**Kick-off: outdoor fuse support, 38 kV**

Utilities need a fixed fuse position ahead of pole and yard transformers. We will supply one pole: a non-disconnecting fuse support, complete with its current-limiting fuse. It switches nothing. Crews isolate and earth the circuit, then pull the fuse straight out with tongs. Plan for 500 poles a year. This is a mid-priced product: buyers compare prices, but a failure costs them far more than the pole.

**Electrical**
- 38 kV maximum, 60 Hz, 200 kV impulse. Creepage to earth 25 mm per kV.
- 80E fuse: carries 80 A continuously in 40 °C air, with contacts rising no more than 65 K. It melts within 300 s at a current between 160 and 192 A.
- Interrupts 13 kA and vents nothing.
- A blown fuse must show on the outside, without a meter.

**What it must fit**
- Vertical steelwork with four M16 bolts, 76.2 mm apart across and 838.2 mm apart in height. The fuse stands upright.
- Cable connectors for the NEMA two-hole pad: 14.3 mm holes, 44.45 mm apart.
- Fuse ends of the standard size: 76.2 mm ferrules, with clips on 685.8 mm centres.
- Replacement station-post insulators: four M12 holes on a 76.2 mm circle at each end.
- An M12 earth terminal.

**Loads and handling**
- 400 N of conductor hanging on the upper terminal (IEEE C37.32).
- The fuse stays in at a wind of 40 m/s, yet comes out with no more than 250 N.
- Rain, sun and heavy pollution.

**Size and mass**
- No wider than 175 mm, so that poles can stand at the usual phase spacing.
- No more than 800 mm out from the steelwork.
- No more than 60 kg with the fuse, for two people and a hoist.

Processes and suppliers are open. Please come back with a layout, the main sums, and a list of what only a test can settle.

---

## What the brief really loads

The steelwork is vertical, so the insulators stick out sideways as cantilevers. Three cases size the pole:

- **Conductor:** 400 N on the upper terminal acts 461 mm from the base, which makes 184 N m.
- **Wind on the fuse:** 40 m/s gives 960 Pa. On 0.06 m² with a drag factor of 1.2 that is 69 N, or 35 N a clip.
- **Heat:** I estimate a loss of about 240 W at 80 A, nearly all of it in the fuse.

## Choices that set the layout

| Choice | Taken | Rejected, and why |
|---|---|---|
| Barrels | Two in parallel | One: 240 W over 0.139 m² of bare tube is 1,730 W/m². At 13 W/m²K that is a rise of 133 K, past the tube's 155 °C in 40 °C air. Two halve it to about 66 K |
| Their places | One in front of the other | Side by side in two clips, each 124 mm wide: 248 mm against 175 |
| Posts | Solid porcelain | Moulded polymer is lighter, but needs a mould for 1,000 posts a year, and 60 kg doesn't demand it |
| Clip | Thin jaw with a separate spring behind | One leaf of the same total thickness, 2.6 mm: about four times the force at the same deflection, so the pull passes 250 N |
| Fuse weight | Lugs under the fuse | Jaw friction: 4 × 47 N × 0.15 = 28 N, against about 130 N of fuse |

## Keeping 38 kV off the steel

An ANSI C29.9 class 210 post is 457.2 mm high and made for 200 kV. Ours keeps its height and bolt circle, with M12 threads instead of 1/2-13. With 64 mm caps at both ends, 329 mm of air is left. Ten sheds of 156 mm on a 78 mm core give about 967 mm of creepage, and 950 is needed. A post 100 mm taller would bring the pole to 827 mm out, over the limit.

The porcelain is cemented into iron caps whose sockets narrow from 97 to 94 mm at the mouth, which keys the cement. The base is a 5 mm steel channel. Its 44.5 mm flanges stiffen it and leave room behind the web for the bolt heads.

## A clip that holds in wind and lets go by hand

Each jaw is 1.3 mm phosphor bronze, 38.1 mm wide, and wraps the ferrule to 20° past its widest point. The throat is then 68.9 mm, 7.3 mm narrower than the ferrule. The jaw's tail is propped behind a wall on the terminal plate. A U-shaped spring of the same 1.3 mm strip presses behind both seats. Jaws and spring are bent further than they sit, so they always press, by an estimated 47 N a jaw.

I expect a pull of 52 to 79 N a clip, depending on the grease. A 1.5 mm backing spring would make the clip (1.3³ + 1.5³) / (2 × 1.3³) = 1.27 times as stiff. A dry clip would then take 100 N, and two of them with 52 N of friction under the fuse 252 N, just past the limit. The lower clip must hold 35 N of wind and about 9 N because the fuse stands on its front barrel.

The clip holds only the inner barrel. A yoke on two 108 mm spacer tubes steadies the outer one between fingers 77.5 mm apart. Ramped lugs on the lower yoke carry the ferrule's flare. The fuse has 3 mm of end play up to the upper lugs.

## Breaking the fault inside sealed sand

Two silver ribbons a barrel wind 13 turns round a notched ceramic star, which fits 1.86 m of ribbon into a 784 mm fuse. Each has 153 holes, 12 mm apart except at mid-length. A ribbon is about 4.5 mm wide across its run, so 1.3 × 0.1 mm is left beside a 3.2 mm hole. A fault melts these necks together, and sand cools the arcs in series.

Small overloads need a cooler trigger. A solder spot at mid-length melts at 221 °C, and seven holes at half pitch make that the hottest place. I estimate melting at about 174 A in 300 s.

## Showing that it has blown

A 0.2 mm nichrome wire runs beside the ribbons and holds a sprung button flush in each lower end. When the ribbons open, the wire takes the current and melts, and the button jumps out 5.1 mm. The spring pushes with 9.2 N set (0.92 N/mm × 10 mm) and 4.5 N tripped.

## Pieces, materials and processes at 500 a year

| Piece | Material | Process, and what it asks |
|---|---|---|
| Base | Mild steel S235 | Laser, brake, galvanise; bend radius of one thickness, holes near bends drilled later |
| Nameplate | Aluminium 5052-H32 | Laser, paint |
| Porcelain | Porcelain | Turned green, glazed, fired; round roots, ends ground |
| Post cap | Ductile iron | Sand-cast; draft, stock on the face (not in the model yet) |
| Terminal plate | Phosphor bronze | Sand-cast, seats milled; cores under the wings |
| Yoke | Phosphor bronze | Investment-cast; tapered, ribbed fingers |
| Jaw, backing spring | Phosphor bronze | Laser-cut strip, formed; holes clear of bends |
| Spacer | Copper | Sawn tube |
| Fuse tube | Insulation winding | Wound on a mandrel, bevelled |
| Ferrule | Copper ETP | Spun; even wall, silvered |
| End cap, fill plug | Copper ETP | Turned |
| End plate | Copper ETP | Laser, bent tabs |
| Connecting block | Copper ETP | Milled bar, brazed between ferrules |
| Star core | Porcelain | Extruded, notched green, fired |
| Fuse element | Fine silver | Perforated, wound |
| Indicator cup, button | Brass C360 | Turned |
| Indicator bush | Ceramic steatite | Pressed, fired |
| Indicator spring, wire | Stainless steel 304, nichrome | Coiled; wound from the reel |
| Cement, epoxy joints and seals | Cement, cast epoxy | Poured |

Screws, bolts, the earth nut, washers, rivets and solder preforms are bought.

## Order of assembly

1. Build the indicator into the lower end plate, with its wire threaded, brazed to the cup and sealed in. Add the core and the upper end plate, wind on the wire and ribbons, then braze the wire's upper end and weld the ribbons.
2. Braze the ferrules in pairs to their blocks. Jig them on the tubes, weld in the end plates and pour the epoxy.
3. Solder the lower caps, ram in the sand from above, then solder the upper caps and plugs.
4. Cement the posts and bolt them to the base from behind.
5. Add terminal plates, springs, jaws, spacers and yokes, and set them to a dummy fuse.
6. Grease the seats and push the fuse in.

## Check against the brief

| Target | Verdict |
|---|---|
| 200 kV impulse | To be tested; 329 mm of air |
| Creepage to earth, 950 mm | Not shown for fired posts: 967 mm nominal, but firing scatter can use up the 17 mm, so they are to be measured; if short, the sheds must grow beyond 156 mm |
| 80 A, 65 K at contacts | To be tested; tubes estimated at about 66 K, somewhat more over the solder spots. The contacts' own rise is still to be worked out; past 65 K, the terminal plates need more cooling surface |
| Melting at 160 to 192 A | To be tested; about 174 A, and it moves with how the sand packs |
| 13 kA, nothing vented | To be tested |
| Blown fuse shows | To be tested: 5.1 mm of travel |
| Steelwork, pads, fuse, posts, earth | Met: 17.5 mm holes at 76.2 × 838.2 mm; 14.3 mm at 44.45; clips for 76.2 mm at 685.8; M12 on 76.2; M12 earth bolt |
| 400 N conductor | To be tested; base web estimated at 131 MPa, against 141 allowed. If that leaves out the weight of the upper post with its terminal and clip, another 16 kg × 9.81 × 0.27 m = 42 N m makes it 161 MPa. The sum must be redone with it, and the 5 mm web thickened if it fails |
| Holds at 40 m/s | To be tested; 44 N needed, 52 N expected with greased seats |
| Pull of 250 N | To be tested; 104 to 158 N for both clips. Unless the tongs take the fuse's weight, friction on the lugs adds 130 N × 0.15 to 0.4, or 20 to 52 N. With dry contacts that makes 158 + 52 = 210 N, which leaves room for the guessed friction. The thin backing springs that allow this cost some contact pressure and some hold in wind |
| Rain, sun, heavy pollution | Not shown: the fuse's seals need a wet test after heat cycles, and sun on the black tubes must be added to the 66 K; for pollution see creepage |
| 175 mm wide, 800 mm out | Met: 156 and 727 mm |
| 60 kg | Met: about 52 kg |
| Mid-priced | Not costed; pieces and assembly must be priced before release |

Weak spots that stay open:

- The base web, not the porcelain, limits the conductor load. At 400 N the porcelain sees only about 3 MPa.
- The button's red face shows in both states, so only its travel tells, and that is small from the ground. The red must go on its sides only, and the stroke must grow.
- A blown fuse leaves 633 mm of smooth tube between its ferrules, less creepage than the posts have. It should be pulled soon. We must ask the buyer how soon crews can come, or put sheds on the tubes.
- The terminal plate and backing spring meet in bare bronze, and that joint needs a look at each service until both faces are silvered.

design.py (build123d, millimetres) builds the pieces and their assembly, and ends with product, the parts list, where each made piece names the folder of its shop programs. Its other words: bodies: what moves as one, the first standing still; joins: how the copies of a body hold; joints: a tree, each at 0 in the pose drawn; holds_by: the pair that keeps a setting, or hand, or load; stops: copies that meet at the end of a range; followers: pushed along until they touch; springs: their two ends; order: each copy with the way it comes from, and how far; show: about six seconds of the product at work; stands: false if it is held, hung or bolted down; mounted: what a wall, door or bench holds; comes_out: pulls right out; in_place: wound, tied or threaded where it sits; limbs: a latch, tab or flap that bends as part of its piece; yearly: how many are made in a year; spec: the ratings, loads, sizes and flows of such a product; tools: tool points with their payload; fills: oil, gas, sand, potting or vacuum in a vessel, not drawn.

FILE: design.py
"""Outdoor 38 kV non-disconnecting fuse support with a double-barrel current-limiting fuse."""
from math import asin, atan, cos, degrees, pi, radians, sqrt, tan

from build123d import *


CLIP_CENTRES, FERRULE_D = 685.8, 76.2
DRAFT, CAST_EDGE, CAST_FILLET, STOCK = 1.5, 1.5, 3, 1.5
M6, M8, M12 = 6, 8, 12
CLEAR, TAP_DRILL = {M6: 6.6, M8: 9, M12: 14}, {M6: 5, M8: 6.8, M12: 10.2}
PITCH = {M6: 1, M8: 1.25, M12: 1.75}
LOCK_WASHER = {M6: (6.1, 11.8, 1.6), M8: (8.1, 14.8, 2), M12: (12.2, 21.1, 2.5)}  # DIN 127: bore, outside, thickness
WASHER = (13, 24, 2.5)  # ISO 7089 M12

# Base and nameplate
BASE_L, BASE_W, BASE_H, BASE_T, BASE_R = 914.4, 127, 44.5, 5, 5
MOUNT_D, MOUNT_PITCH = 17.5, (76.2, 838.2)
EARTH_Y, EARTH_Z = -380, -27  # M12 earth terminal to IEC 62271-1 in the left flange, with thread left for a lug
LABEL_W, LABEL_H, LABEL_T = 95, 37, 0.8
RIVET_D, RIVET_HOLE, RIVET_PITCH = 3, 3.2, 83

POST_H, BOLT_CIRCLE = 457.2, 76.2
CAP_D, CAP_H, BEAD_D, BEAD_R = 107, 64, 113, 3
CAP_FLOOR, SOCKET_D, SOCKET_MOUTH = 15, 97, 94  # a dovetail socket keys the cement
NECK_D, CEMENT_BED, ROOT_D = 86, 3, 78
SHEDS, SHED_D, SHED_PITCH, SHED_FIRST, SHED_RIM = 10, 156, 31.5, 77, 5
SHED_SLOPE, SHED_DROOP, SHED_ROOT = 20, 8, 5

# Terminal plate: Y points away from mid-span, and heights count from the face of the post
PLATE_T, FOOT_W, FOOT_END = 8, 52, 52
TONGUE_W, TONGUE_ROOT, TONGUE_END = 32, 78, 154
PAD_HOLE, PAD_PITCH, PAD_FIRST = 14.3, 44.45, 91.5  # NEMA two-hole pad
DECK_L, DECK_UNDER, DECK_TOP = 42, 20, 26
WALL_T, WALL_TOP, WALL_START, WALL_DRAFT = 4, 40, -30, 5
BOSS_D, SPOT_D, BOSS_TOP, SPACER_X, SPACER_Y = 16, 17, 32, 50, 36
SCREW_PITCH, SCREW_L, SCREW_TAP, SCREW_DRILL = (33, 19), 16, 13, 16
SPACERS = [(-SPACER_X, SPACER_Y), (SPACER_X, SPACER_Y)]
PAD_HOLES = [(0, PAD_FIRST), (0, PAD_FIRST + PAD_PITCH)]
SCREW_HOLES = [(x * SCREW_PITCH[0] / 2, y * SCREW_PITCH[1] / 2) for x in (-1, 1) for y in (-1, 1)]
FOOT_HOLES = [(0, -BOLT_CIRCLE / 2), (0, BOLT_CIRCLE / 2)]

# Clip: jaws and backing springs are spring-temper C51000 strip; the seats get contact grease
BARREL_H, BARREL_PITCH = 92.5, 91.5
JAW_W, JAW_T, JAW_R, JAW_FLAT, LOOP_R, TAIL_GAP = 38.1, 1.3, 3.9, 2, 10.5, 5
SEAT_R, SEAT_FROM, SEAT_TO = FERRULE_D / 2 + 0.03, -45, 20  # the seat leaves room for the silver on both faces
KINK, KINK_L, TOE_X, TOE_TOP = 40, 9, 4, 54.5  # the upturned toe stops the fuse
SLIT_W, SLIT_RUNOUT = 1.5, 2.5
BACK_T, BACK_R, BACK_SPLAY, BACK_TIP = 1.3, 4, 5, 3
# Degrees that each is bent further than it sits; the empty clip's throat is 56
ROOT_PRELOAD, KINK_PRELOAD, SEAT_PRELOAD, BACK_PRELOAD = 1.5, 2.5, 4, 3.5
SPREAD = 3  # degrees that the leaves may open
JAW_H = DECK_TOP + BACK_T
LOOP = Vector(0, BARREL_H) + Vector(SEAT_R + JAW_T + LOOP_R, JAW_FLAT).rotate(Axis.Z, SEAT_TO)
WALL_X = LOOP.X + LOOP_R + JAW_T  # the wall props the jaw's tail

# Yoke
SPACER_D, SPACER_WALL, SPACER_L = 12, 1.5, 108  # hard-drawn tube; its bolt is tightened to 10 N m
YOKE_W, YOKE_GAP, YOKE_T, YOKE_R = 117, 77.5, 8, 22
YOKE_START, BRIDGE_FROM, BRIDGE_TO = -17, 59, 77
FINGER_T, FINGER_W, FINGER_KNEE, FINGER_L, TIP_W, RIB_T = 4, 38, 50, 76, 17, 7
REST_L, REST_W, REST_H, REST_RAMP = 28, 5, 5, 30  # a ramped lug on each finger carries the flare of the outer ferrule
END_PLAY = 3  # of the fuse between the lugs of the two yokes; it stands on the lower ones
YOKE_H = BOSS_TOP + SPACER_L
REST_Z = BARREL_H + BARREL_PITCH - YOKE_H

# Fuse: depths count from the end of a barrel
FUSE_L, TUBE_D = 784, 69.8
LID_D, LID_T, LID_EDGE, LID_HOLE, PLUG_D, PLUG_HEAD = 74, 4, 1.5, 10, 13, 0.6
FERRULE_L, FERRULE_NECK, FLARE_D, FLARE_L, SHOULDER = 71, 65, 83, 2.5, 6
FERRULE_T, FERRULE_R, FERRULE_HOLE = 1.2, 3, 48  # the sand is poured and rammed through this hole
TUBE_WALL, TUBE_BEVEL = 3, 1.5  # the bevel seats in the ferrule's 45 degree shoulder and dams the epoxy
SPIGOT_D, SPIGOT_H, SOLDER_GAP = FERRULE_HOLE - 0.6, 1, 0.08
BLOCK_W, BLOCK_L, BLOCK_START = 32, 40, 18
DISC_D, DISC_T, ARM_W, TAB_W, TAB_H, TAB_R = 57, 1, 10, 7, 31, 1
CORE_D, CORE_HUB, CORE_BORE, FINS, FIN_T = 46, 28, 18, 6, 5
WIND_R, NOTCH_PLAY, SLOT_W = 21, 1.5, 4  # the windings lie on the floors of notches in the fins
RIBBONS, RIBBON_W, RIBBON_T, TURNS, RIBBON_START, TAIL_L = 2, 4.9, 0.1, 13, 32, 7
NECK_HOLE, NECK_STEP, PLAIN = 3.2, 30, 105  # the ribbon melts beside each hole; degrees between them and at its ends
CLOSE_NECKS = [180 * TURNS + k * NECK_STEP for k in (-1, 0, 1)]  # holes at half pitch heat the solder spot on an overload
SOLDER_D, SOLDER_T, SOLDER_TURN = 4, 0.5, 180 * TURNS + NECK_STEP / 4  # at mid-length, between two necks and two fins
NECK_PLACES = sorted(angle / (360 * TURNS) for angle in [*range(PLAIN, 360 * TURNS - PLAIN + 1, NECK_STEP), *CLOSE_NECKS])
DISC_Z = LID_T + FERRULE_T
CORE_Z = DISC_Z + DISC_T
TUBE_START = LID_T + SHOULDER + (TUBE_D - FERRULE_NECK + FERRULE_T) / 2 + FERRULE_T / sqrt(2) - TUBE_BEVEL
TUBE_L, CORE_L = FUSE_L - 2 * TUBE_START, FUSE_L - 2 * CORE_Z
LEAD = (FUSE_L - 2 * RIBBON_START) / TURNS

# Blown-fuse indicator in the lower end of each barrel
STROKE, BUTTON_D, COLLAR_D, COLLAR_T, STEM_D, BUTTON_L, EYE_D, EYE_Z = 5.1, 9.6, 12.5, 2, 4, 14, 1, 11.5
CUP_Z, CUP_D, CUP_SEAT, CUP_BORE, CUP_WELL, CUP_FLOOR, CUP_HOLE = 2, 16, 15, 13, 11, 1.5, 7.5
PUSH_IN = 0.5  # a step in the cup stops the button before its nose leaves the cap
BUSH_SEAT, BUSH_D, BUSH_T, BUSH_HOLE, SEAL_T = 10, 9.8, 2.5, 0.4, 7
SPRING_D, SPRING_WIRE, SPRING_L, SPRING_FREE, SPRING_COILS = 10, 0.8, 11, 21, 5
WIRE_D, WIRE_BEND, WIRE_LEGS = 0.2, 0.5, 5
WIRE_FROM, WIRE_TO = 120, 360 * TURNS + 180  # degrees round the core, from its slot to the upper tab
SPRING_Z = CUP_Z + STROKE + COLLAR_T
BUSH_Z = SPRING_Z + SPRING_L + CUP_FLOOR
CUP_TOP = BUSH_Z + BUSH_T + SEAL_T + WIRE_BEND
WIRE_Z = RIBBON_START + LEAD * (WIRE_FROM - 180 / RIBBONS) / 360  # it runs midway between the ribbons

MID = CLIP_CENTRES / 2 + TONGUE_END
PULL_OUT = 200
EARTH = Pos(-BASE_W / 2, EARTH_Y, EARTH_Z) * Rot(Y=-90)
UP = (Align.CENTER, Align.CENTER, Align.MIN)
DOWN = (Align.CENTER, Align.CENTER, Align.MAX)
FROM_EDGE, BELOW_EDGE, OUTWARD = (Align.CENTER, Align.MIN), (Align.CENTER, Align.MAX), (Align.MIN, Align.CENTER)


def band(path, thickness):
    """The section of a strip of even thickness about its middle line."""
    with BuildSketch() as section:
        for side in (Side.LEFT, Side.RIGHT):
            make_face(path.offset_2d(thickness / 2, side=side).edges())
    return section.sketch


def run_on(line, length):
    return Line(line @ 1, line @ 1 + (line % 1) * length)


def bend_on(line, radius, angle):
    return JernArc(line @ 1, line % 1, radius, angle)


def sleeve(bore, outside, length):
    with BuildPart() as ring:
        Cylinder(outside / 2, length, align=UP)
        Hole(bore / 2)
    return ring.part


def post_seats():
    with BuildSketch() as holes:
        with GridLocations(0, CLIP_CENTRES, 1, 2), PolarLocations(BOLT_CIRCLE / 2, 4):
            Circle(CLEAR[M12] / 2)  # their play sets the clip centres
    return holes.sketch


def make_base():
    with BuildPart() as base:
        with BuildSketch(Plane.XZ) as section:
            Rectangle(BASE_W, BASE_H, align=BELOW_EDGE)
            fillet(section.vertices().group_by(Axis.Y)[-1], BASE_R + BASE_T)
            with Locations((0, -BASE_T)):
                RectangleRounded(BASE_W - 2 * BASE_T, 2 * BASE_H, BASE_R, align=BELOW_EDGE, mode=Mode.SUBTRACT)
        extrude(amount=BASE_L / 2, both=True)
        extrude(post_seats(), -BASE_T, mode=Mode.SUBTRACT)
        with GridLocations(*MOUNT_PITCH, 2, 2):
            Hole(MOUNT_D / 2)
        with GridLocations(RIVET_PITCH, 0, 2, 1):
            Hole(RIVET_HOLE / 2)
        with Locations(EARTH):
            Hole(CLEAR[M12] / 2, BASE_T)
    return base.part


def make_nameplate():
    with BuildPart() as plate:
        with BuildSketch():
            RectangleRounded(LABEL_W, LABEL_H, 1.5)
            with GridLocations(RIVET_PITCH, 0, 2, 1):
                Circle(RIVET_HOLE / 2, mode=Mode.SUBTRACT)
        extrude(amount=LABEL_T)
    return plate.part


def make_porcelain():
    end, root, neck, rim = CAP_FLOOR + CEMENT_BED, ROOT_D / 2, NECK_D / 2, SHED_D / 2 - SHED_RIM
    with BuildPart() as porcelain:
        with BuildSketch(Plane.XZ) as section:
            with BuildLine():
                last = Line((0, end), (neck, end)) @ 1
                for k in range(SHEDS):
                    centre = (rim, SHED_FIRST + k * SHED_PITCH)
                    lip = CenterArc(centre, SHED_RIM, -90 - SHED_DROOP, 180 + SHED_DROOP - SHED_SLOPE)
                    under, over = lip @ 0, lip @ 1
                    Polyline(last, (last.X, under.Y + (under.X - last.X) * tan(radians(SHED_DROOP))), under)
                    stem = root if k < SHEDS - 1 else neck
                    last = Line(over, (stem, over.Y + (over.X - stem) * tan(radians(SHED_SLOPE)))) @ 1
                Polyline(last, (neck, POST_H - end), (0, POST_H - end), (0, end))
            make_face()
            fillet(section.vertices().filter_by_position(Axis.X, root - 1, neck + 1), SHED_ROOT)
        revolve(axis=Axis.Z)
    return porcelain.part


def socket():
    with BuildSketch(Plane.XZ) as room:
        Polygon((0, CAP_FLOOR), (SOCKET_D / 2, CAP_FLOOR), (SOCKET_MOUTH / 2, CAP_H), (0, CAP_H), align=None)
        fillet(room.vertices().sort_by(Axis.X)[-1], 2 * CAST_FILLET)
    return room.sketch


def cap_casting():
    with BuildPart() as cap:
        with BuildSketch(Plane.XZ) as section:
            Trapezoid(CAP_D + 2 * CAP_H * tan(radians(DRAFT)), CAP_H - BEAD_R, 90 + DRAFT, align=FROM_EDGE)
            with Locations((0, CAP_H - BEAD_R)):
                SlotOverall(BEAD_D, 2 * BEAD_R)
            fillet(section.vertices().filter_by_position(Axis.Y, 0, CAP_H - BEAD_R - 1), CAST_FILLET)
            split(bisect_by=Plane.YZ)
        revolve(axis=Axis.Z)
    return cap.part


def make_post_cap():
    with BuildPart() as cap:
        add(cap_casting())
        revolve(socket(), Axis.Z, mode=Mode.SUBTRACT)
        with PolarLocations(BOLT_CIRCLE / 2, 4):  # tapped through the floor, which leaves the socket deep
            Cylinder(M12 / 2, CAP_H, align=UP, mode=Mode.SUBTRACT)
    return cap.part


def make_cement():
    with BuildPart() as cement:
        revolve(socket(), Axis.Z)
        add(make_porcelain(), mode=Mode.SUBTRACT)
    return cement.part


def trough(middle, width, floor, top, draft):
    """A drafted recess with a rounded floor, as wide as given at its top."""
    with BuildSketch() as section:
        with Locations((middle, top)):
            Trapezoid(width, top - floor, 90 - draft, rotation=180, align=FROM_EDGE)
        fillet(section.vertices().group_by(Axis.Y)[0], CAST_FILLET)
    return section.sketch


def foot_outline():
    heel = FOOT_W / 2 - FOOT_END
    with BuildSketch() as foot:
        with BuildLine():
            FilletPolyline((FOOT_W / 2, heel), (FOOT_W / 2, -heel), (TONGUE_W / 2, TONGUE_ROOT),
                           (TONGUE_W / 2, TONGUE_END), (0, TONGUE_END), radius=4)
            mirror(about=Plane.YZ)
            CenterArc((0, heel), FOOT_W / 2, 180, 180)
        make_face()
    return foot.sketch


def plate_casting():
    side, ear = WALL_X + WALL_T, BOSS_D / 2 + 0.5
    mouth = WALL_X + (WALL_TOP - DECK_TOP - TAIL_GAP) * tan(radians(WALL_DRAFT))
    with BuildPart() as plate:
        extrude(foot_outline(), DECK_UNDER, dir=(0, 0, 1), taper=DRAFT)
        with BuildSketch(Plane.YZ):  # foot and tongue lie to either side of a pedestal
            for way in (-1, 1):
                add(trough(way * (DECK_L + TONGUE_END) / 2, TONGUE_END, PLATE_T, DECK_UNDER, DRAFT))
        extrude(amount=FOOT_W, both=True, mode=Mode.SUBTRACT)
        rims = plate.edges().filter_by_position(Axis.Z, PLATE_T - 0.01, PLATE_T + 0.01).sort_by(Axis.Y)
        fillet([rims[0], rims[-1]], CAST_EDGE)
        with BuildSketch(Plane.XY.offset(DECK_UNDER)) as deck:
            Polygon((0, -DECK_L / 2), (SPACER_X, -DECK_L / 2), (SPACER_X, WALL_START), (side, WALL_START),
                    (side, SPACER_Y + ear), (SPACER_X - ear, SPACER_Y + ear), (SPACER_X - ear, DECK_L / 2),
                    (0, DECK_L / 2), align=None)
            fillet([v for v in deck.vertices() if v.X > WALL_X or v.X > 0 and v.Y < SPACER_Y], CAST_FILLET)
            fillet(deck.vertices().group_by(Axis.Y)[-1].sort_by(Axis.X)[0], BOSS_D / 2)
            mirror(about=Plane.YZ)
        extrude(amount=WALL_TOP - DECK_UNDER, taper=DRAFT)
        fillet(plate.edges().group_by(Axis.Z)[-1], CAST_EDGE)
        with BuildSketch(Plane.XZ):
            add(trough(0, 2 * mouth, DECK_TOP, WALL_TOP, WALL_DRAFT))
        extrude(amount=FOOT_END, both=True, mode=Mode.SUBTRACT)
        with BuildSketch(Plane.XY.offset(DECK_TOP)):  # bosses for the spacers, run into the walls
            with Locations(SPACERS[1]):
                Circle(BOSS_D / 2)
                Rectangle(WALL_X + 1 - SPACER_X, BOSS_D, align=OUTWARD)
            mirror(about=Plane.YZ)
        extrude(amount=BOSS_TOP + STOCK - DECK_TOP, taper=DRAFT)
        with BuildSketch(Plane.XZ):  # fillets under the wings of the deck
            with Locations((FOOT_W / 2 - 1, DECK_UNDER)):
                Rectangle(CAST_FILLET + 1, CAST_FILLET + 1, align=(Align.MIN, Align.MAX))
            with Locations((FOOT_W / 2 + CAST_FILLET, DECK_UNDER - CAST_FILLET - 1)):
                Circle(CAST_FILLET + 1, mode=Mode.SUBTRACT)
            mirror(about=Plane.YZ)
        extrude(amount=DECK_L / 2 - CAST_EDGE - 0.5, both=True)
    return plate.part


def make_terminal_plate():
    with BuildPart() as plate:
        add(plate_casting())
        with Locations((0, 0, DECK_TOP)), Locations(SCREW_HOLES):
            Hole(M6 / 2, SCREW_TAP)
            Hole(TAP_DRILL[M6] / 2, SCREW_DRILL)
        with Locations((0, 0, BOSS_TOP)), Locations(SPACERS):
            Cylinder(SPOT_D / 2, WALL_TOP, align=UP, mode=Mode.SUBTRACT)
            Hole(M8 / 2)
        with Locations(PAD_HOLES):
            Hole(PAD_HOLE / 2)
        with Locations(FOOT_HOLES):
            Hole(CLEAR[M12] / 2)
    return plate.part


def jaw_path():
    """Middle line of a jaw: toe, foot, rise, kink, seat, loop and tail."""
    r = JAW_R + JAW_T / 2
    with BuildLine() as path:
        seat = CenterArc((0, BARREL_H), SEAT_R + JAW_T / 2, SEAT_FROM, SEAT_TO - SEAT_FROM)
        loop = bend_on(run_on(seat, JAW_FLAT), LOOP_R + JAW_T / 2, -180 - SEAT_TO)
        run_on(loop, LOOP.Y - DECK_TOP - TAIL_GAP)
        heel = Line(seat @ 0, seat @ 0 - (seat % 0) * JAW_FLAT)
        kink = bend_on(run_on(bend_on(heel, r, KINK - SEAT_FROM), KINK_L), r, -KINK)
        root = bend_on(run_on(kink, (kink @ 1).Y - JAW_H - JAW_T - JAW_R), r, -90)
        toe = bend_on(run_on(root, (root @ 1).X - TOE_X - r), r, -90)
        run_on(toe, TOE_TOP - (toe @ 1).Y)
    return path.wire()


def make_jaw():
    with BuildPart() as jaw:
        with BuildSketch(Plane.XZ):
            add(band(jaw_path(), JAW_T))
        extrude(amount=JAW_W / 2, both=True)
        with BuildSketch(Plane.XZ.offset(JAW_W / 6), Plane.XZ.offset(-JAW_W / 6)):  # two slits make three fingers
            with Locations((LOOP.X, LOOP.Y - SLIT_RUNOUT)):
                Rectangle(3 * LOOP_R, 2 * LOOP_R, align=FROM_EDGE)
        extrude(amount=SLIT_W / 2, both=True, mode=Mode.SUBTRACT)
        with Locations((SCREW_PITCH[0] / 2, 0, JAW_H + JAW_T)), GridLocations(0, SCREW_PITCH[1], 1, 2):
            Hole(CLEAR[M6] / 2, JAW_T)
    return jaw.part


def backing_path():
    """Middle line of the backing spring, whose legs bear behind the seats of the jaws."""
    floor = DECK_TOP + BACK_T / 2
    tip = Vector(0, BARREL_H) + Vector(SEAT_R + JAW_T + BACK_T / 2, BACK_TIP).rotate(Axis.Z, -BACK_SPLAY)
    corner = tip.X - (tip.Y - floor) * tan(radians(BACK_SPLAY))
    with BuildLine() as path:
        FilletPolyline((-tip.X, tip.Y), (-corner, floor), (corner, floor), tip, radius=BACK_R + BACK_T / 2)
    return path.wire()


def make_backing_spring():
    with BuildPart() as spring:
        with BuildSketch(Plane.XZ):
            add(band(backing_path(), BACK_T))
        extrude(amount=JAW_W / 2, both=True)
        with Locations((0, 0, JAW_H)), Locations(SCREW_HOLES):
            Hole(CLEAR[M6] / 2, BACK_T)
    return spring.part


def make_spacer():
    return sleeve(SPACER_D - 2 * SPACER_WALL, SPACER_D, SPACER_L)


def finger_face():
    """The side of a finger that guides the fuse, from its tip to its root."""
    inner, outer = YOKE_GAP / 2, YOKE_W / 2
    return [(outer, FINGER_L), (outer - FINGER_T, FINGER_L), (inner, FINGER_KNEE), (inner, 0), (outer, 0)]


def yoke_casting():
    back, outer, top = YOKE_GAP / 2 + FINGER_T, YOKE_W / 2, YOKE_START + FINGER_W
    with BuildPart() as yoke:
        with BuildSketch(Plane.YZ.offset(YOKE_GAP / 2)), Locations((YOKE_START, REST_Z)):  # lug
            Trapezoid(REST_L, REST_H, REST_RAMP, rotation=90, align=FROM_EDGE)
        extrude(amount=REST_W, dir=(1, 0, 0))
        with BuildSketch(Plane.XZ.offset(-YOKE_START)):
            Polygon(*finger_face(), align=None)
        extrude(amount=REST_H, dir=(0, -1, 0), mode=Mode.INTERSECT)
        with BuildSketch(Plane.XZ.offset(-YOKE_START)) as finger:
            Polygon(*finger_face(), (outer, YOKE_T), (back, YOKE_T), (back, FINGER_KNEE - 3),
                    (outer, FINGER_L - 3), align=None)
            fillet(finger.vertices().filter_by_position(Axis.X, back - 1, back + 1), CAST_FILLET)
        extrude(amount=FINGER_W, dir=(0, 1, 0))
        with BuildSketch(Plane.XZ.offset(-YOKE_START)):  # rib
            Polygon(*finger_face(), align=None)
        extrude(amount=RIB_T, dir=(0, 1, 0))
        rib = yoke.faces().filter_by(Axis.Y).sort_by(Axis.Y)[-2]
        fillet(rib.edges().sort_by(Axis.X)[:-1], 2)
        corner = Vector(YOKE_GAP / 2 + REST_W, YOKE_START, REST_Z)
        fillet(yoke.edges().sort_by_distance(corner)[0], 1)
        slope = Plane((0, top, FINGER_KNEE), z_dir=(0, FINGER_L - FINGER_KNEE, FINGER_W - TIP_W))
        split(bisect_by=slope, keep=Keep.BOTTOM)
        mirror(about=Plane.YZ)
        with BuildSketch() as bridge:
            with Locations((0, top)):
                Rectangle(YOKE_W, BRIDGE_TO - top, align=FROM_EDGE)
            fillet(bridge.vertices().group_by(Axis.Y)[-1], YOKE_R)
            RectangleRounded(YOKE_GAP, 2 * BRIDGE_FROM, 8, mode=Mode.SUBTRACT)
        bow = extrude(bridge.sketch, YOKE_T, mode=Mode.PRIVATE).solid()
        add(bow.fillet(CAST_EDGE, bow.edges().filter_by(Plane.XY).filter_by_position(Axis.Y, top + 1, BRIDGE_TO + 1)))
    return yoke.part


def make_yoke():
    with BuildPart() as yoke:
        add(yoke_casting())
        with Locations(SPACERS):
            Hole(CLEAR[M8] / 2)
    return yoke.part


def ferrule_path():
    neck, wall, flare = ((d - FERRULE_T) / 2 for d in (FERRULE_NECK, FERRULE_D, FLARE_D))
    with BuildLine() as path:
        FilletPolyline((FERRULE_HOLE / 2, FERRULE_T / 2), (neck, FERRULE_T / 2), (neck, SHOULDER),
                       (wall, SHOULDER + wall - neck), (wall, FERRULE_L - FLARE_L), (flare, FERRULE_L), radius=FERRULE_R)
    return path.wire()


def make_ferrule():
    with BuildPart() as ferrule:
        with BuildSketch(Plane.XZ):
            add(band(ferrule_path(), FERRULE_T))
        revolve(axis=Axis.Z)
    return ferrule.part


def make_fuse_tube():
    with BuildPart() as tube:
        Cylinder(TUBE_D / 2, TUBE_L, align=UP)
        chamfer(tube.edges().filter_by(GeomType.CIRCLE), TUBE_BEVEL)
        Hole(TUBE_D / 2 - TUBE_WALL)
    return tube.part


def make_epoxy_joint():
    floor = TUBE_START - LID_T
    with BuildPart() as joint:
        with BuildSketch(Plane.XZ):
            with Locations((TUBE_D / 2, floor)):
                Rectangle(FLARE_D - TUBE_D, FERRULE_L - floor, align=Align.MIN)
            add(band(ferrule_path(), FERRULE_T), mode=Mode.SUBTRACT)
        revolve(axis=Axis.Z)
    return joint.solids().sort_by(SortBy.VOLUME)[0]


def make_end_cap():
    with BuildPart() as cap:
        Cylinder(LID_D / 2, LID_T, align=UP)
        fillet(cap.edges().filter_by(GeomType.CIRCLE), LID_EDGE)
        Cylinder(SPIGOT_D / 2, LID_T + SPIGOT_H, align=UP)
        with Locations((0, 0, LID_T + SPIGOT_H)):
            CounterBoreHole(LID_HOLE / 2, CUP_SEAT / 2, LID_T + SPIGOT_H - CUP_Z)
    return cap.part


def make_fill_plug():
    """Shuts the hole that vents the barrel while its cap is soldered, and through which the sand is topped up."""
    with BuildPart() as plug:
        Cylinder(PLUG_D / 2, PLUG_HEAD, align=DOWN)
        Cylinder(LID_HOLE / 2 - SOLDER_GAP, LID_T, align=UP)
    return plug.part


def make_connecting_block():
    with BuildPart() as block:
        with BuildSketch():
            Rectangle(BLOCK_W, BARREL_PITCH)
            with GridLocations(0, BARREL_PITCH, 1, 2):
                Circle(FERRULE_D / 2 + SOLDER_GAP, mode=Mode.SUBTRACT)
        extrude(amount=BLOCK_L)
    return block.part


def end_spider():
    """A hub with two arms for the ferrule and two for the tabs; the sand falls between them."""
    with BuildSketch() as spider:
        Circle(CORE_HUB / 2)
        Rectangle(ARM_W, DISC_D + 1)
        Circle(DISC_D / 2, mode=Mode.INTERSECT)
        with PolarLocations(0, RIBBONS):
            Rectangle(WIND_R - DISC_T - TAB_R, TAB_W, align=(Align.MIN, Align.MAX))
        Circle(CUP_SEAT / 2, mode=Mode.SUBTRACT)
    return spider.sketch


def make_end_plate():
    with BuildPart() as plate:
        extrude(end_spider(), DISC_T)
        with BuildLine(mode=Mode.PRIVATE) as tab:
            FilletPolyline((CORE_HUB / 2, DISC_T / 2), (WIND_R - DISC_T / 2, DISC_T / 2),
                           (WIND_R - DISC_T / 2, TAB_H), radius=TAB_R + DISC_T / 2)
        with BuildSketch(*[Rot(Z=360 * k / RIBBONS) * Location(Plane.XZ) for k in range(RIBBONS)]):
            add(band(tab.wire(), DISC_T))
        extrude(amount=TAB_W)
    return plate.part


def wound(angle):
    """The place on a winding, so many degrees further on."""
    return Pos(Z=LEAD * angle / 360) * Rot(Z=angle)


def notch(width):
    with BuildPart() as room:
        Box(CORE_D / 2 + 1, 2 * FIN_T, width, rotation=(degrees(atan(LEAD / (2 * pi * WIND_R))), 0, 0),
            align=(Align.MIN, Align.CENTER, Align.CENTER))
        Cylinder(WIND_R, LEAD, rotation=(0, 0, 180), mode=Mode.SUBTRACT)
    return room.part


def make_star_core():
    step = 360 // FINS
    with BuildPart() as core:
        with BuildSketch() as star:
            Circle(CORE_HUB / 2)
            with PolarLocations(0, FINS, step / 2):
                Rectangle(CORE_D, FIN_T, align=OUTWARD)
            fillet([v for v in star.vertices() if Vector(v).length < CORE_HUB], 1.5)
            Circle(CORE_BORE / 2, mode=Mode.SUBTRACT)
        extrude(amount=CORE_L)
        with BuildPart(mode=Mode.INTERSECT) as turned:  # the fins taper off, so that the end plates' arms can give
            Cylinder(CORE_D / 2, CORE_L, align=UP)
            chamfer(turned.edges().filter_by(GeomType.CIRCLE), 8)
        with Locations(Rot(Z=WIRE_FROM)):
            Box(CORE_D, SLOT_W, WIRE_Z + WIRE_D / 2 - CORE_Z, align=UP, mode=Mode.SUBTRACT)
        with Locations((0, 0, RIBBON_START - CORE_Z)), PolarLocations(0, RIBBONS):
            with Locations([wound(angle) for angle in range(step // 2, 360 * TURNS, step)]):
                add(notch(RIBBON_W + NOTCH_PLAY), mode=Mode.SUBTRACT)
        with Locations(Pos(Z=WIRE_Z - CORE_Z) * Rot(Z=WIRE_FROM)):
            with Locations([wound(angle) for angle in range(step // 2, WIRE_TO - WIRE_FROM, step)]):
                add(notch(WIRE_D + NOTCH_PLAY), mode=Mode.SUBTRACT)
    return core.part


def ribbon_helix():
    return Edge.make_helix(LEAD, TURNS * LEAD, WIND_R + RIBBON_T / 2)


def make_fuse_element():
    # Its width counts along the barrel; wound taut and trimmed at the tab, it runs straight from fin to fin
    helix = ribbon_helix()
    with BuildPart() as ribbon:
        with BuildSketch(Plane(helix @ 0, x_dir=(1, 0, 0), z_dir=(0, 1, 0)), mode=Mode.PRIVATE) as section:
            Rectangle(RIBBON_T, RIBBON_W)
        turn = sweep(section.sketch, helix.trim(0, 1 / TURNS), is_frenet=True, mode=Mode.PRIVATE)
        with Locations([(0, 0, k * LEAD) for k in range(TURNS)]):
            add(turn)
        extrude(section.sketch, -TAIL_L)
        extrude(Pos(Z=TURNS * LEAD) * section.sketch, TAIL_L)
        with Locations([Plane(p, z_dir=(p.X, p.Y, 0)) for p in helix.positions(NECK_PLACES)]):
            Cylinder(NECK_HOLE / 2, 2, mode=Mode.SUBTRACT)
    return ribbon.part


def make_solder_spot():
    """On a small overload it melts, at 221 C, and opens the ribbon."""
    with BuildPart() as spot:
        with BuildSketch(Plane.YZ):
            Circle(SOLDER_D / 2)
        extrude(amount=WIND_R + RIBBON_T + SOLDER_T)
        Cylinder(WIND_R + RIBBON_T, 2 * SOLDER_D, rotation=(0, 0, 180), mode=Mode.SUBTRACT)
    return spot.part


def cup_bores():
    """Diameter and depth from the mouth: for the collar, the spring and the wire."""
    return [(CUP_BORE, SPRING_Z + PUSH_IN - CUP_Z), (CUP_WELL, SPRING_Z + SPRING_L - CUP_Z), (CUP_HOLE, CUP_TOP - CUP_Z)]


def make_indicator_cup():
    with BuildPart() as cup:
        Cylinder(CUP_SEAT / 2 - SOLDER_GAP, CORE_Z - CUP_Z, align=UP)
        with Locations((0, 0, CUP_TOP - CUP_Z)):
            Cylinder(CUP_D / 2, CUP_TOP - CORE_Z, align=DOWN)
            Hole(BUSH_SEAT / 2, CUP_TOP - BUSH_Z)
        for d, depth in cup_bores():
            Cylinder(d / 2, depth, align=UP, mode=Mode.SUBTRACT)
    return cup.part


def two_hole_disc(d, thickness, hole):
    with BuildPart() as disc:
        Cylinder(d / 2, thickness, align=UP)
        with GridLocations(WIRE_LEGS, 0, 2, 1):
            Hole(hole / 2)
    return disc.part


def make_indicator_bush():
    """Insulates the wire from the cup and shuts the arc in; the barrel's pressure holds it on its shoulder."""
    return two_hole_disc(BUSH_D, BUSH_T, BUSH_HOLE)


def make_indicator_seal():
    """Keeps the weather out, and anchors both legs of the loop."""
    return two_hole_disc(BUSH_SEAT, SEAL_T, WIRE_D)


def make_indicator_button():
    with BuildPart() as button:
        Cylinder(STEM_D / 2, BUTTON_L, align=UP)
        Cylinder(BUTTON_D / 2, SPRING_Z, align=UP)
        chamfer(button.edges().sort_by(Axis.Z)[-1], 0.5)
        with Locations((0, 0, SPRING_Z)):
            Cylinder(COLLAR_D / 2, COLLAR_T, align=DOWN)
        with Locations(Pos(Z=EYE_Z) * Rot(Y=90)):
            Hole(EYE_D / 2)
    return button.part


def make_indicator_spring():
    return sleeve(SPRING_D - 2 * SPRING_WIRE, SPRING_D, SPRING_L)


def wire_loop():
    """Over the cup's rim, down through the button's eye, up again, and out through the core's slot onto the winding."""
    side, leg = (CUP_D + WIRE_D) / 2, WIRE_LEGS / 2
    rim, eye = CUP_TOP + WIRE_BEND, EYE_Z + (EYE_D - WIRE_D) / 2
    reach = WIND_R + WIRE_D / 2 - WIRE_BEND
    past = degrees(asin(WIRE_BEND / reach))
    out = reach * cos(radians(past))
    with BuildLine() as path:
        FilletPolyline((-side, 0, CUP_TOP - TAIL_L), (-side, 0, rim), (-leg, 0, rim), (-leg, 0, eye), (leg, 0, eye),
                       (leg, 0, WIRE_Z), (out, 0, WIRE_Z), radius=WIRE_BEND)
        CenterArc((out, WIRE_BEND, WIRE_Z), WIRE_BEND, -90, 90 + past)
    return path.wire(), past


def make_indicator_wire():
    """As long as a ribbon. When the ribbons open it takes the current, and its loop melts away and frees the button."""
    loop, past = wire_loop()
    turns, rest = divmod(WIRE_TO - WIRE_FROM - past, 360)
    helix, start = Edge.make_helix(LEAD, LEAD, WIND_R + WIRE_D / 2), Pos(Z=WIRE_Z) * Rot(Z=past)
    with BuildPart() as wire:
        with BuildSketch(Plane(helix @ 0, x_dir=(1, 0, 0), z_dir=(0, 1, 0)), mode=Mode.PRIVATE) as section:
            RegularPolygon(WIRE_D / 2, 8, major_radius=False, rotation=22.5)  # round wire
        sweep(start * section.sketch, loop)
        with Locations([start * wound(360 * k) for k in range(int(turns))]):
            add(sweep(section.sketch, helix, is_frenet=True, mode=Mode.PRIVATE))
        with Locations(start * wound(360 * turns)):
            add(sweep(section.sketch, helix.trim(0, rest / 360), is_frenet=True, mode=Mode.PRIVATE))
        extrude(start * wound(360 * turns + rest) * section.sketch, TAIL_L)
    return wire.part


def make_bolt(d, length, flats, head):
    with BuildPart() as bolt:
        Cylinder(flats / 2 / cos(radians(30)), head, align=UP)
        chamfer(bolt.edges().sort_by(Axis.Z)[-1], 0.15 * head)
        with BuildSketch():
            RegularPolygon(flats / 2, 6, major_radius=False)
        extrude(amount=head, mode=Mode.INTERSECT)
        Cylinder(d / 2, length, align=DOWN)
    return bolt.part


def make_earth_nut():
    with BuildPart() as nut:  # ISO 4032 M12
        with BuildSketch():
            RegularPolygon(18 / 2, 6, major_radius=False)
        extrude(amount=10.8)
        Hole(M12 / 2)
    return nut.part


def make_clip_screw():
    with BuildPart() as screw:  # ISO 1207 M6
        Cylinder(10 / 2, 3.9, align=UP)
        with Locations(screw.faces().sort_by(Axis.Z)[-1]):
            Box(1.6, 12, 1.8, align=DOWN, mode=Mode.SUBTRACT)
        Cylinder(M6 / 2, SCREW_L, align=DOWN)
    return screw.part


def make_lock_washer(d):
    with BuildPart() as washer:
        add(sleeve(*LOCK_WASHER[d]))
        Box(d, 0.8, d, align=(Align.MIN, Align.CENTER, Align.MIN), mode=Mode.SUBTRACT)
    return washer.part


def make_rivet():
    grip = LABEL_T + BASE_T
    with BuildPart() as rivet:
        with BuildSketch(Plane.XZ):
            with BuildLine():
                side = Polyline((0, 1.8), (0, -grip / 2), (RIVET_D / 2, -grip / 2), (RIVET_D / 2, 0), (2.6, 0))
                TangentArc(side @ 0, side @ 1, tangent=(1, 0))
            make_face()
        revolve(axis=Axis.Z)
        mirror(about=Plane.XY.offset(-grip / 2))
    return rivet.part


# Places: the lower end comes before the upper, the inner barrel before the outer
WEB = Pos(Z=MID) * Location(Plane.XZ)
FEET = [WEB * Rot(Z=turn) * Pos(Y=CLIP_CENTRES / 2) for turn in (180, 0)]
HEADS = [foot * Pos(Z=POST_H) for foot in FEET]
CAPS = [place for foot, head in zip(FEET, HEADS) for place in (foot, head * Rot(X=180))]
JAWS = [head * Rot(Z=turn) for head in HEADS for turn in (0, 180)]
BASE_BOLTS = [foot * Pos(Z=-BASE_T) * Rot(X=180) * p for foot in FEET for p in PolarLocations(BOLT_CIRCLE / 2, 4)]
PLATE_BOLTS = [head * Pos(*p, PLATE_T) for head in HEADS for p in FOOT_HOLES]
CLIP_SCREWS = [head * Pos(Z=JAW_H + JAW_T) * p for head in HEADS for p in Locations(SCREW_HOLES)]
YOKE_BOLTS = [head * Pos(*p, YOKE_H + YOKE_T) for head in HEADS for p in SPACERS]
BARRELS = [Pos(0, -POST_H - BARREL_H - k * BARREL_PITCH, MID - (FUSE_L + END_PLAY) / 2) for k in (0, 1)]
INDICATORS = [barrel * Rot(Z=WIRE_FROM) for barrel in BARRELS]
ENDS = [barrel * end for barrel in BARRELS for end in (Pos(), Pos(Z=FUSE_L) * Rot(X=180))]

if __name__ == "__main__":
    def at(places, piece, lift=0):
        return [place * Pos(Z=lift) * piece for place in places]

    windings = [barrel * Rot(Z=360 * k / RIBBONS) for barrel in BARRELS for k in range(RIBBONS)]
    assembly = Compound(children=[
        WEB * make_base(),  # Base-1
        WEB * make_nameplate(),  # Nameplate-1
        *at([WEB * p for p in GridLocations(RIVET_PITCH, 0, 2, 1)], make_rivet(), LABEL_T),  # Rivet
        *at(FEET, make_porcelain()),  # Porcelain
        *at(CAPS, make_post_cap()),  # Post cap
        *at(CAPS, make_cement()),  # Cement
        *at(BASE_BOLTS, make_lock_washer(M12)),  # Lock washer M12
        *at(BASE_BOLTS, make_bolt(M12, 20, 18, 7.5), LOCK_WASHER[M12][2]),  # Base bolt
        *at(HEADS, make_terminal_plate()),  # Terminal plate
        *at(PLATE_BOLTS, sleeve(*WASHER)),  # Washer M12
        *at(PLATE_BOLTS, make_lock_washer(M12), WASHER[2]),  # Lock washer M12
        *at(PLATE_BOLTS, make_bolt(M12, 25, 18, 7.5), WASHER[2] + LOCK_WASHER[M12][2]),  # Plate bolt
        *at([WEB * EARTH], sleeve(*WASHER)),  # Washer M12
        *at([WEB * EARTH], make_lock_washer(M12), WASHER[2]),  # Lock washer M12
        *at([WEB * EARTH], make_bolt(M12, 35, 18, 7.5), WASHER[2] + LOCK_WASHER[M12][2]),  # Earth bolt
        *at([WEB * EARTH * Rot(X=180)], make_earth_nut(), BASE_T),  # Earth nut
        *at(HEADS, make_backing_spring()),  # Backing spring
        *at(JAWS, make_jaw()),  # Jaw
        *at(CLIP_SCREWS, make_lock_washer(M6)),  # Lock washer M6
        *at(CLIP_SCREWS, make_clip_screw(), LOCK_WASHER[M6][2]),  # Clip screw
        *at(YOKE_BOLTS, make_spacer(), -YOKE_T - SPACER_L),  # Spacer
        *at(HEADS, make_yoke(), YOKE_H),  # Yoke
        *at(YOKE_BOLTS, make_lock_washer(M8)),  # Lock washer M8
        *at(YOKE_BOLTS, make_bolt(M8, 130, 13, 5.3), LOCK_WASHER[M8][2]),  # Yoke bolt
        *at(BARRELS, make_fuse_tube(), TUBE_START),  # Fuse tube
        *at(ENDS, make_ferrule(), LID_T),  # Ferrule
        *at(ENDS, make_epoxy_joint(), LID_T),  # Epoxy joint
        *at(ENDS, make_end_cap()),  # End cap
        *at(ENDS[1::2], make_fill_plug()),  # Fill plug
        *at([Pos(Y=-BARREL_PITCH / 2) * end for end in ENDS[:2]], make_connecting_block(), BLOCK_START),  # Connecting block
        *at(ENDS, make_end_plate(), DISC_Z),  # End plate
        *at(BARRELS, make_star_core(), CORE_Z),  # Star core
        *at(windings, make_fuse_element(), RIBBON_START),  # Fuse element
        *at([w * wound(SOLDER_TURN) for w in windings], make_solder_spot(), RIBBON_START),  # Solder spot
        *at(INDICATORS, make_indicator_cup(), CUP_Z),  # Indicator cup
        *at(INDICATORS, make_indicator_bush(), BUSH_Z),  # Indicator bush
        *at(INDICATORS, make_indicator_seal(), BUSH_Z + BUSH_T),  # Indicator seal
        *at(INDICATORS, make_indicator_button()),  # Indicator button
        *at(INDICATORS, make_indicator_spring(), SPRING_Z),  # Indicator spring
        *at(INDICATORS, make_indicator_wire()),  # Indicator wire
    ])

FRONT, BACK, ABOVE, BELOW, LEFT, RIGHT = [0, -1, 0], [0, 1, 0], [0, 0, 1], [0, 0, -1], [-1, 0, 0], [1, 0, 0]


def copies(name, first, last):
    return [f"{name}-{k}" for k in range(first, last + 1)]


def made(name, material, finish, **more):
    return {name: {"folder": name.lower().replace(" ", "_"), "material": material, "finish": finish, **more}}


def tapped(d, places, start, end):
    return [{"male": False, "d": d, "pitch": PITCH[d], "from": (p * Pos(Z=start)).position,
             "to": (p * Pos(Z=end)).position} for p in places]


def put(names, way, travel):
    return {"put": [names] if isinstance(names, str) else names, "from": way, "travel": travel}


def post_steps(n):
    foot, head = 2 * n - 1, 2 * n
    return {"group": f"post {n}", "steps": [
        {"put": [f"Post cap-{foot}"]}, {"put": [f"Cement-{foot}"], "in_place": "poured"},
        put(f"Porcelain-{n}", FRONT, CAP_H),
        {"group": f"cap {n}", "steps": [{"put": [f"Post cap-{head}"]}, {"put": [f"Cement-{head}"], "in_place": "poured"}]},
        put(f"@cap {n}", FRONT, CAP_H)]}


def ferrule_steps(end):
    return {"group": f"ferrules {end}", "steps": [
        {"put": [f"Ferrule-{end}"]}, put(f"Connecting block-{end}", FRONT, 20), put(f"Ferrule-{end + 2}", FRONT, 20)]}


def winding_steps(n):
    # The wire's loop is threaded, drawn tight, brazed and sealed in before the core goes over the cup
    return [{"group": f"winding {n}", "steps": [
                {"put": [f"End plate-{2 * n - 1}"]},
                *[put(f"Indicator {part}-{n}", way, 30)
                  for part, way in (("cup", ABOVE), ("bush", ABOVE), ("spring", BELOW), ("button", BELOW))],
                {"put": [f"Indicator seal-{n}"], "in_place": "poured"},
                put(f"Star core-{n}", ABOVE, 40), put(f"End plate-{2 * n}", ABOVE, 40),
                {"put": [f"Indicator wire-{n}"], "in_place": "wound"}, {"put": elements(n), "in_place": "wound"},
                put(f"Solder spot-{2 * n - 1}", LEFT, 10), put(f"Solder spot-{2 * n}", RIGHT, 10)]},
            put(f"@winding {n}", ABOVE, 90), put(f"Fuse tube-{n}", ABOVE, FUSE_L)]


def elements(n):
    return copies("Fuse element", RIBBONS * (n - 1) + 1, RIBBONS * n)


def barrel_joins(n):
    cup, wire = f"Indicator cup-{n}", f"Indicator wire-{n}"
    # Cup and wire are silver-brazed by torch, before the tube goes on
    joins = [[cup, f"End plate-{2 * n - 1}", "solder"], [wire, cup, "solder"], [wire, f"End plate-{2 * n}", "solder"],
             *[[f"Indicator seal-{n}", part, "glue"] for part in (cup, wire, f"Indicator bush-{n}")],
             *[[f"Solder spot-{k}", f"Fuse element-{k}", "solder"] for k in (2 * n - 1, 2 * n)]]
    for block, k in enumerate((2 * n - 1, 2 * n), 1):
        # The load current passes only spot welds and the block's braze
        joins += [[part, f"End plate-{k}", "weld"] for part in (*elements(n), f"Ferrule-{k}")]
        joins += [[f"Connecting block-{block}", f"Ferrule-{k}", "braze"], [f"End plate-{k}", f"Star core-{n}", "glue"],
                  [f"Epoxy joint-{k}", f"Fuse tube-{n}", "glue"], [f"Epoxy joint-{k}", f"Ferrule-{k}", "glue"]]
    # Soft solder only seals: the caps are heated by induction while a water-cooled collet holds the ferrule's neck
    return joins + [*[[f"End cap-{k}", f"Ferrule-{k}", "solder"] for k in (2 * n - 1, 2 * n)],
                    [cup, f"End cap-{2 * n - 1}", "solder"], [f"Fill plug-{n}", f"End cap-{2 * n}", "solder"]]


def leaf(name, copy, place, path, height, way):
    # A leaf of the clip bends all along its length, and not only just above its foot
    leg = max(v.X for v in path.intersect(Axis((0, height, 0), (1, 0, 0))))
    root = place * Pos(way * leg, 0, height)
    low, high = sorted((way * SCREW_PITCH[0] / 2, way * (WALL_X + 1)))
    return {"name": name, "of": copy, "box": [[low, -JAW_W, height], [high, JAW_W, YOKE_H]],
            "at": root.position, "axis": root.y_axis.direction * way, "range": [0, SPREAD]}


FUSE_PARTS = {"Fuse tube": 2, "Ferrule": 4, "Epoxy joint": 4, "End cap": 4, "Fill plug": 2, "Connecting block": 2,
              "End plate": 4, "Star core": 2, "Fuse element": 2 * RIBBONS, "Indicator cup": 2, "Indicator spring": 2,
              "Indicator wire": 2, "Indicator bush": 2, "Indicator seal": 2, "Solder spot": 2 * RIBBONS}

product = {
    "name": "Outdoor 38 kV non-disconnecting fuse support with double-barrel fuse",
    "yearly": 500,
    "pieces": {
        **made("Base", "mild steel S235", "zinc steel"),
        **made("Nameplate", "aluminium 5052-H32", "black paint"),
        **made("Porcelain", "porcelain", "#c4c5c3 glaze"),  # alumina porcelain C130, sanded under the cement
        **made("Post cap", "ductile iron", "zinc steel", threads=tapped(M12, PolarLocations(BOLT_CIRCLE / 2, 4), 0, CAP_FLOOR)),
        **made("Cement", "cement", "grey"),
        **made("Terminal plate", "phosphor bronze", "bronze",
               threads=tapped(M6, Locations(SCREW_HOLES), DECK_TOP, DECK_TOP - SCREW_TAP)
               + tapped(M8, Locations(SPACERS), BOSS_TOP, DECK_UNDER)),
        **made("Jaw", "phosphor bronze", "silver"),
        **made("Backing spring", "phosphor bronze", "phosphor bronze"),
        **made("Spacer", "copper", "copper"),
        **made("Yoke", "phosphor bronze", "bronze"),  # the fingers are silvered
        **made("Fuse tube", "insulation winding", "#111314 paint"),  # filament-wound glass-epoxy
        **made("Ferrule", "copper ETP", "silver"),
        **made("Epoxy joint", "cast epoxy", "black plastic"),
        **made("End cap", "copper ETP", "copper"),
        **made("Fill plug", "copper ETP", "copper"),
        **made("Connecting block", "copper ETP", "silver"),
        **made("End plate", "copper ETP", "copper"),
        **made("Star core", "porcelain", "white"),
        **made("Fuse element", "fine silver", "silver", flexible=True),
        **made("Indicator cup", "brass C360", "brass"),
        **made("Indicator bush", "ceramic steatite", "white"),
        **made("Indicator seal", "cast epoxy", "black plastic"),
        **made("Indicator button", "brass C360", "red paint"),
        **made("Indicator spring", "stainless steel 304", "stainless steel"),
        **made("Indicator wire", "nichrome", "nichrome", flexible=True),
        "Solder spot": {"bought": f"solder preform Sn96.5Ag3.5 {SOLDER_D} x {SOLDER_T}", "material": "solder", "finish": "tin",
                        "grams": 0.05},
        "Rivet": {"bought": f"RIVET {RIVET_D}x{LABEL_T + BASE_T}", "finish": "aluminium"},
        "Base bolt": {"bought": "ISO4017 M12x20", "finish": "zinc steel"},
        "Plate bolt": {"bought": "ISO4017 M12x25", "finish": "stainless steel"},
        "Earth bolt": {"bought": "ISO4017 M12x35", "finish": "stainless steel"},
        "Earth nut": {"bought": "ISO4032 M12", "finish": "stainless steel"},
        "Yoke bolt": {"bought": "ISO4017 M8x130", "finish": "stainless steel"},
        "Washer M12": {"bought": "ISO7089 M12", "finish": "stainless steel"},
        "Clip screw": {"bought": "slotted cheese head screw ISO1207 M6x16", "material": "phosphor bronze", "finish": "bronze",
                       "threads": [{"male": True, "d": M6, "pitch": PITCH[M6], "from": [0, 0, 0], "to": [0, 0, -SCREW_L]}]},
        "Lock washer M12": {"bought": "spring lock washer DIN127 M12", "material": "stainless steel 304", "finish": "stainless steel"},
        **{f"Lock washer M{d}": {"bought": f"spring lock washer DIN127 M{d}", "material": "phosphor bronze", "finish": "bronze"}
           for d in (M6, M8)},
    },
    "bodies": {"support": ["Base-1"], "fuse": [c for name, count in FUSE_PARTS.items() for c in copies(name, 1, count)],
               "button 1": ["Indicator button-1"], "button 2": ["Indicator button-2"]},
    "joins": [[f"Cement-{k}", other, "glue"] for k in range(1, 5)
              for other in (f"Post cap-{k}", f"Porcelain-{(k + 1) // 2}")] + barrel_joins(1) + barrel_joins(2),
    "joints": [
        {"name": "pull", "type": "slide", "on": "support", "moves": "fuse", "at": [0, -POST_H - BARREL_H, MID],
         "axis": FRONT, "range": [0, PULL_OUT], "comes_out": True, "holds_by": ["jaw 1", "Ferrule-1"]},
        *[{"name": f"indicator {n}", "type": "slide", "on": "fuse", "moves": f"button {n}", "at": barrel.position,
           "axis": BELOW, "range": [0, STROKE], "holds_by": [f"Indicator wire-{n}", f"Indicator button-{n}"]}
          for n, barrel in enumerate(BARRELS, 1)]],
    "stops": [{"joint": "pull", "at": 0, "between": ["Ferrule-1", "Jaw-1"]},
              *[{"joint": f"indicator {n}", "at": STROKE, "between": [f"Indicator button-{n}", f"End cap-{2 * n - 1}"]}
                for n in (1, 2)]],
    "limbs": [limb for k, jaw in enumerate(JAWS, 1) for limb in (
        leaf(f"jaw {k}", f"Jaw-{k}", jaw, jaw_path(), DECK_TOP + TAIL_GAP - 0.2, 1),
        leaf(f"backing {k}", f"Backing spring-{(k + 1) // 2}", HEADS[k > 2], backing_path(), JAW_H + BACK_R + 1,
             1 if k % 2 else -1))],
    "followers": [{"joint": limb, "between": [limb, other], "toward": -1} for k in range(1, 5)
                  for limb, other in ((f"jaw {k}", f"Ferrule-{(k + 1) // 2}"), (f"backing {k}", f"jaw {k}"))],
    "springs": [{"copy": f"Indicator spring-{n}", "from": ["fuse", (barrel * Pos(Z=SPRING_Z + SPRING_L)).position],
                 "to": [f"button {n}", (barrel * Pos(Z=SPRING_Z)).position]} for n, barrel in enumerate(BARRELS, 1)],
    "fills": [{"in": f"Fuse tube-{n}", "of": "quartz sand", "litres": 1.98} for n in (1, 2)],
    "order": [
        {"put": ["Base-1"]}, put("Nameplate-1", FRONT, 20), put(copies("Rivet", 1, 2), FRONT, 20),
        post_steps(1), put("@post 1", FRONT, 30), post_steps(2), put("@post 2", FRONT, 30),
        put(copies("Lock washer M12", 1, 8), BACK, 60), put(copies("Base bolt", 1, 8), BACK, 70),
        put(copies("Terminal plate", 1, 2), FRONT, 30), put(copies("Washer M12", 1, 4), FRONT, 50),
        put(copies("Lock washer M12", 9, 12), FRONT, 50), put(copies("Plate bolt", 1, 4), FRONT, 60),
        put("Earth nut-1", BACK, 40), put("Washer M12-5", LEFT, 30), put("Lock washer M12-13", LEFT, 30),
        put("Earth bolt-1", LEFT, 40),
        # Each jaw's tail is sprung in behind its wall by hand
        put(copies("Backing spring", 1, 2), FRONT, 30), put(copies("Jaw", 1, 4), FRONT, 100),
        put(copies("Lock washer M6", 1, 8), FRONT, 110), put(copies("Clip screw", 1, 8), FRONT, 120),
        put(copies("Spacer", 1, 4), FRONT, 110), put(copies("Yoke", 1, 2), FRONT, 30),
        put(copies("Lock washer M8", 1, 4), FRONT, 90), put(copies("Yoke bolt", 1, 4), FRONT, 210),
        {"group": "fuse", "steps": [
            ferrule_steps(1), {"put": ["@ferrules 1"]}, *winding_steps(1), *winding_steps(2),
            ferrule_steps(2), put("@ferrules 2", ABOVE, 90),
            # A jig clamps the ferrules onto the tubes' bevels, which are buttered with epoxy paste, and turns over between pours
            *[{"put": [f"Epoxy joint-{end}", f"Epoxy joint-{end + 2}"], "in_place": "poured"} for end in (1, 2)],
            put(["End cap-1", "End cap-3"], BELOW, 20),
            # The sand is shaken in through the open upper ferrules, rammed level and weighed
            put(["End cap-2", "End cap-4"], ABOVE, 20), put(copies("Fill plug", 1, 2), ABOVE, 20)]},
        put("@fuse", FRONT, PULL_OUT)],
    "show": [{"move": {"indicator 1": STROKE, "indicator 2": STROKE}, "seconds": 0.6},
             {"move": {"pull": PULL_OUT}, "seconds": 2.4},
             {"move": {"indicator 1": 0, "indicator 2": 0}, "seconds": 0.6},
             {"move": {"pull": 0}, "seconds": 2.4}],
    "stands": False,
    "mounted": ["Base-1"],
    "spec": {
        "volts": 38000, "amps": 80, "hz": 60, "ka": 13, "bil_kv": 200, "watts_lost": 240, "cooling": "AN", "ip": "IP00",
        "size": [SHED_D, BASE_H + POST_H + BARREL_H + BARREL_PITCH + FLARE_D / 2, 2 * MID], "grams": 52000,
        "hot": {wire: 135 for wire in copies("Indicator wire", 1, 2)},  # in the sand, at 80 A in air of 40 C
        "loads": [{"on": "Terminal plate-2", "newtons": 400, "way": BELOW}],  # conductor load, IEEE C37.32
        "mates": [["Terminal plate-1", "NEMA pad 2"], ["Terminal plate-2", "NEMA pad 2"],
                  *[[cap, "post insulator 76"] for cap in copies("Post cap", 1, 4)],
                  *[["Base-1", "post seat 76", foot.position, FRONT] for foot in FEET]],
        "swap": {"pull": FRONT, "grip": "Fuse tube-2", "release": "spring clips", "live": False, "tools": True},
    },
}
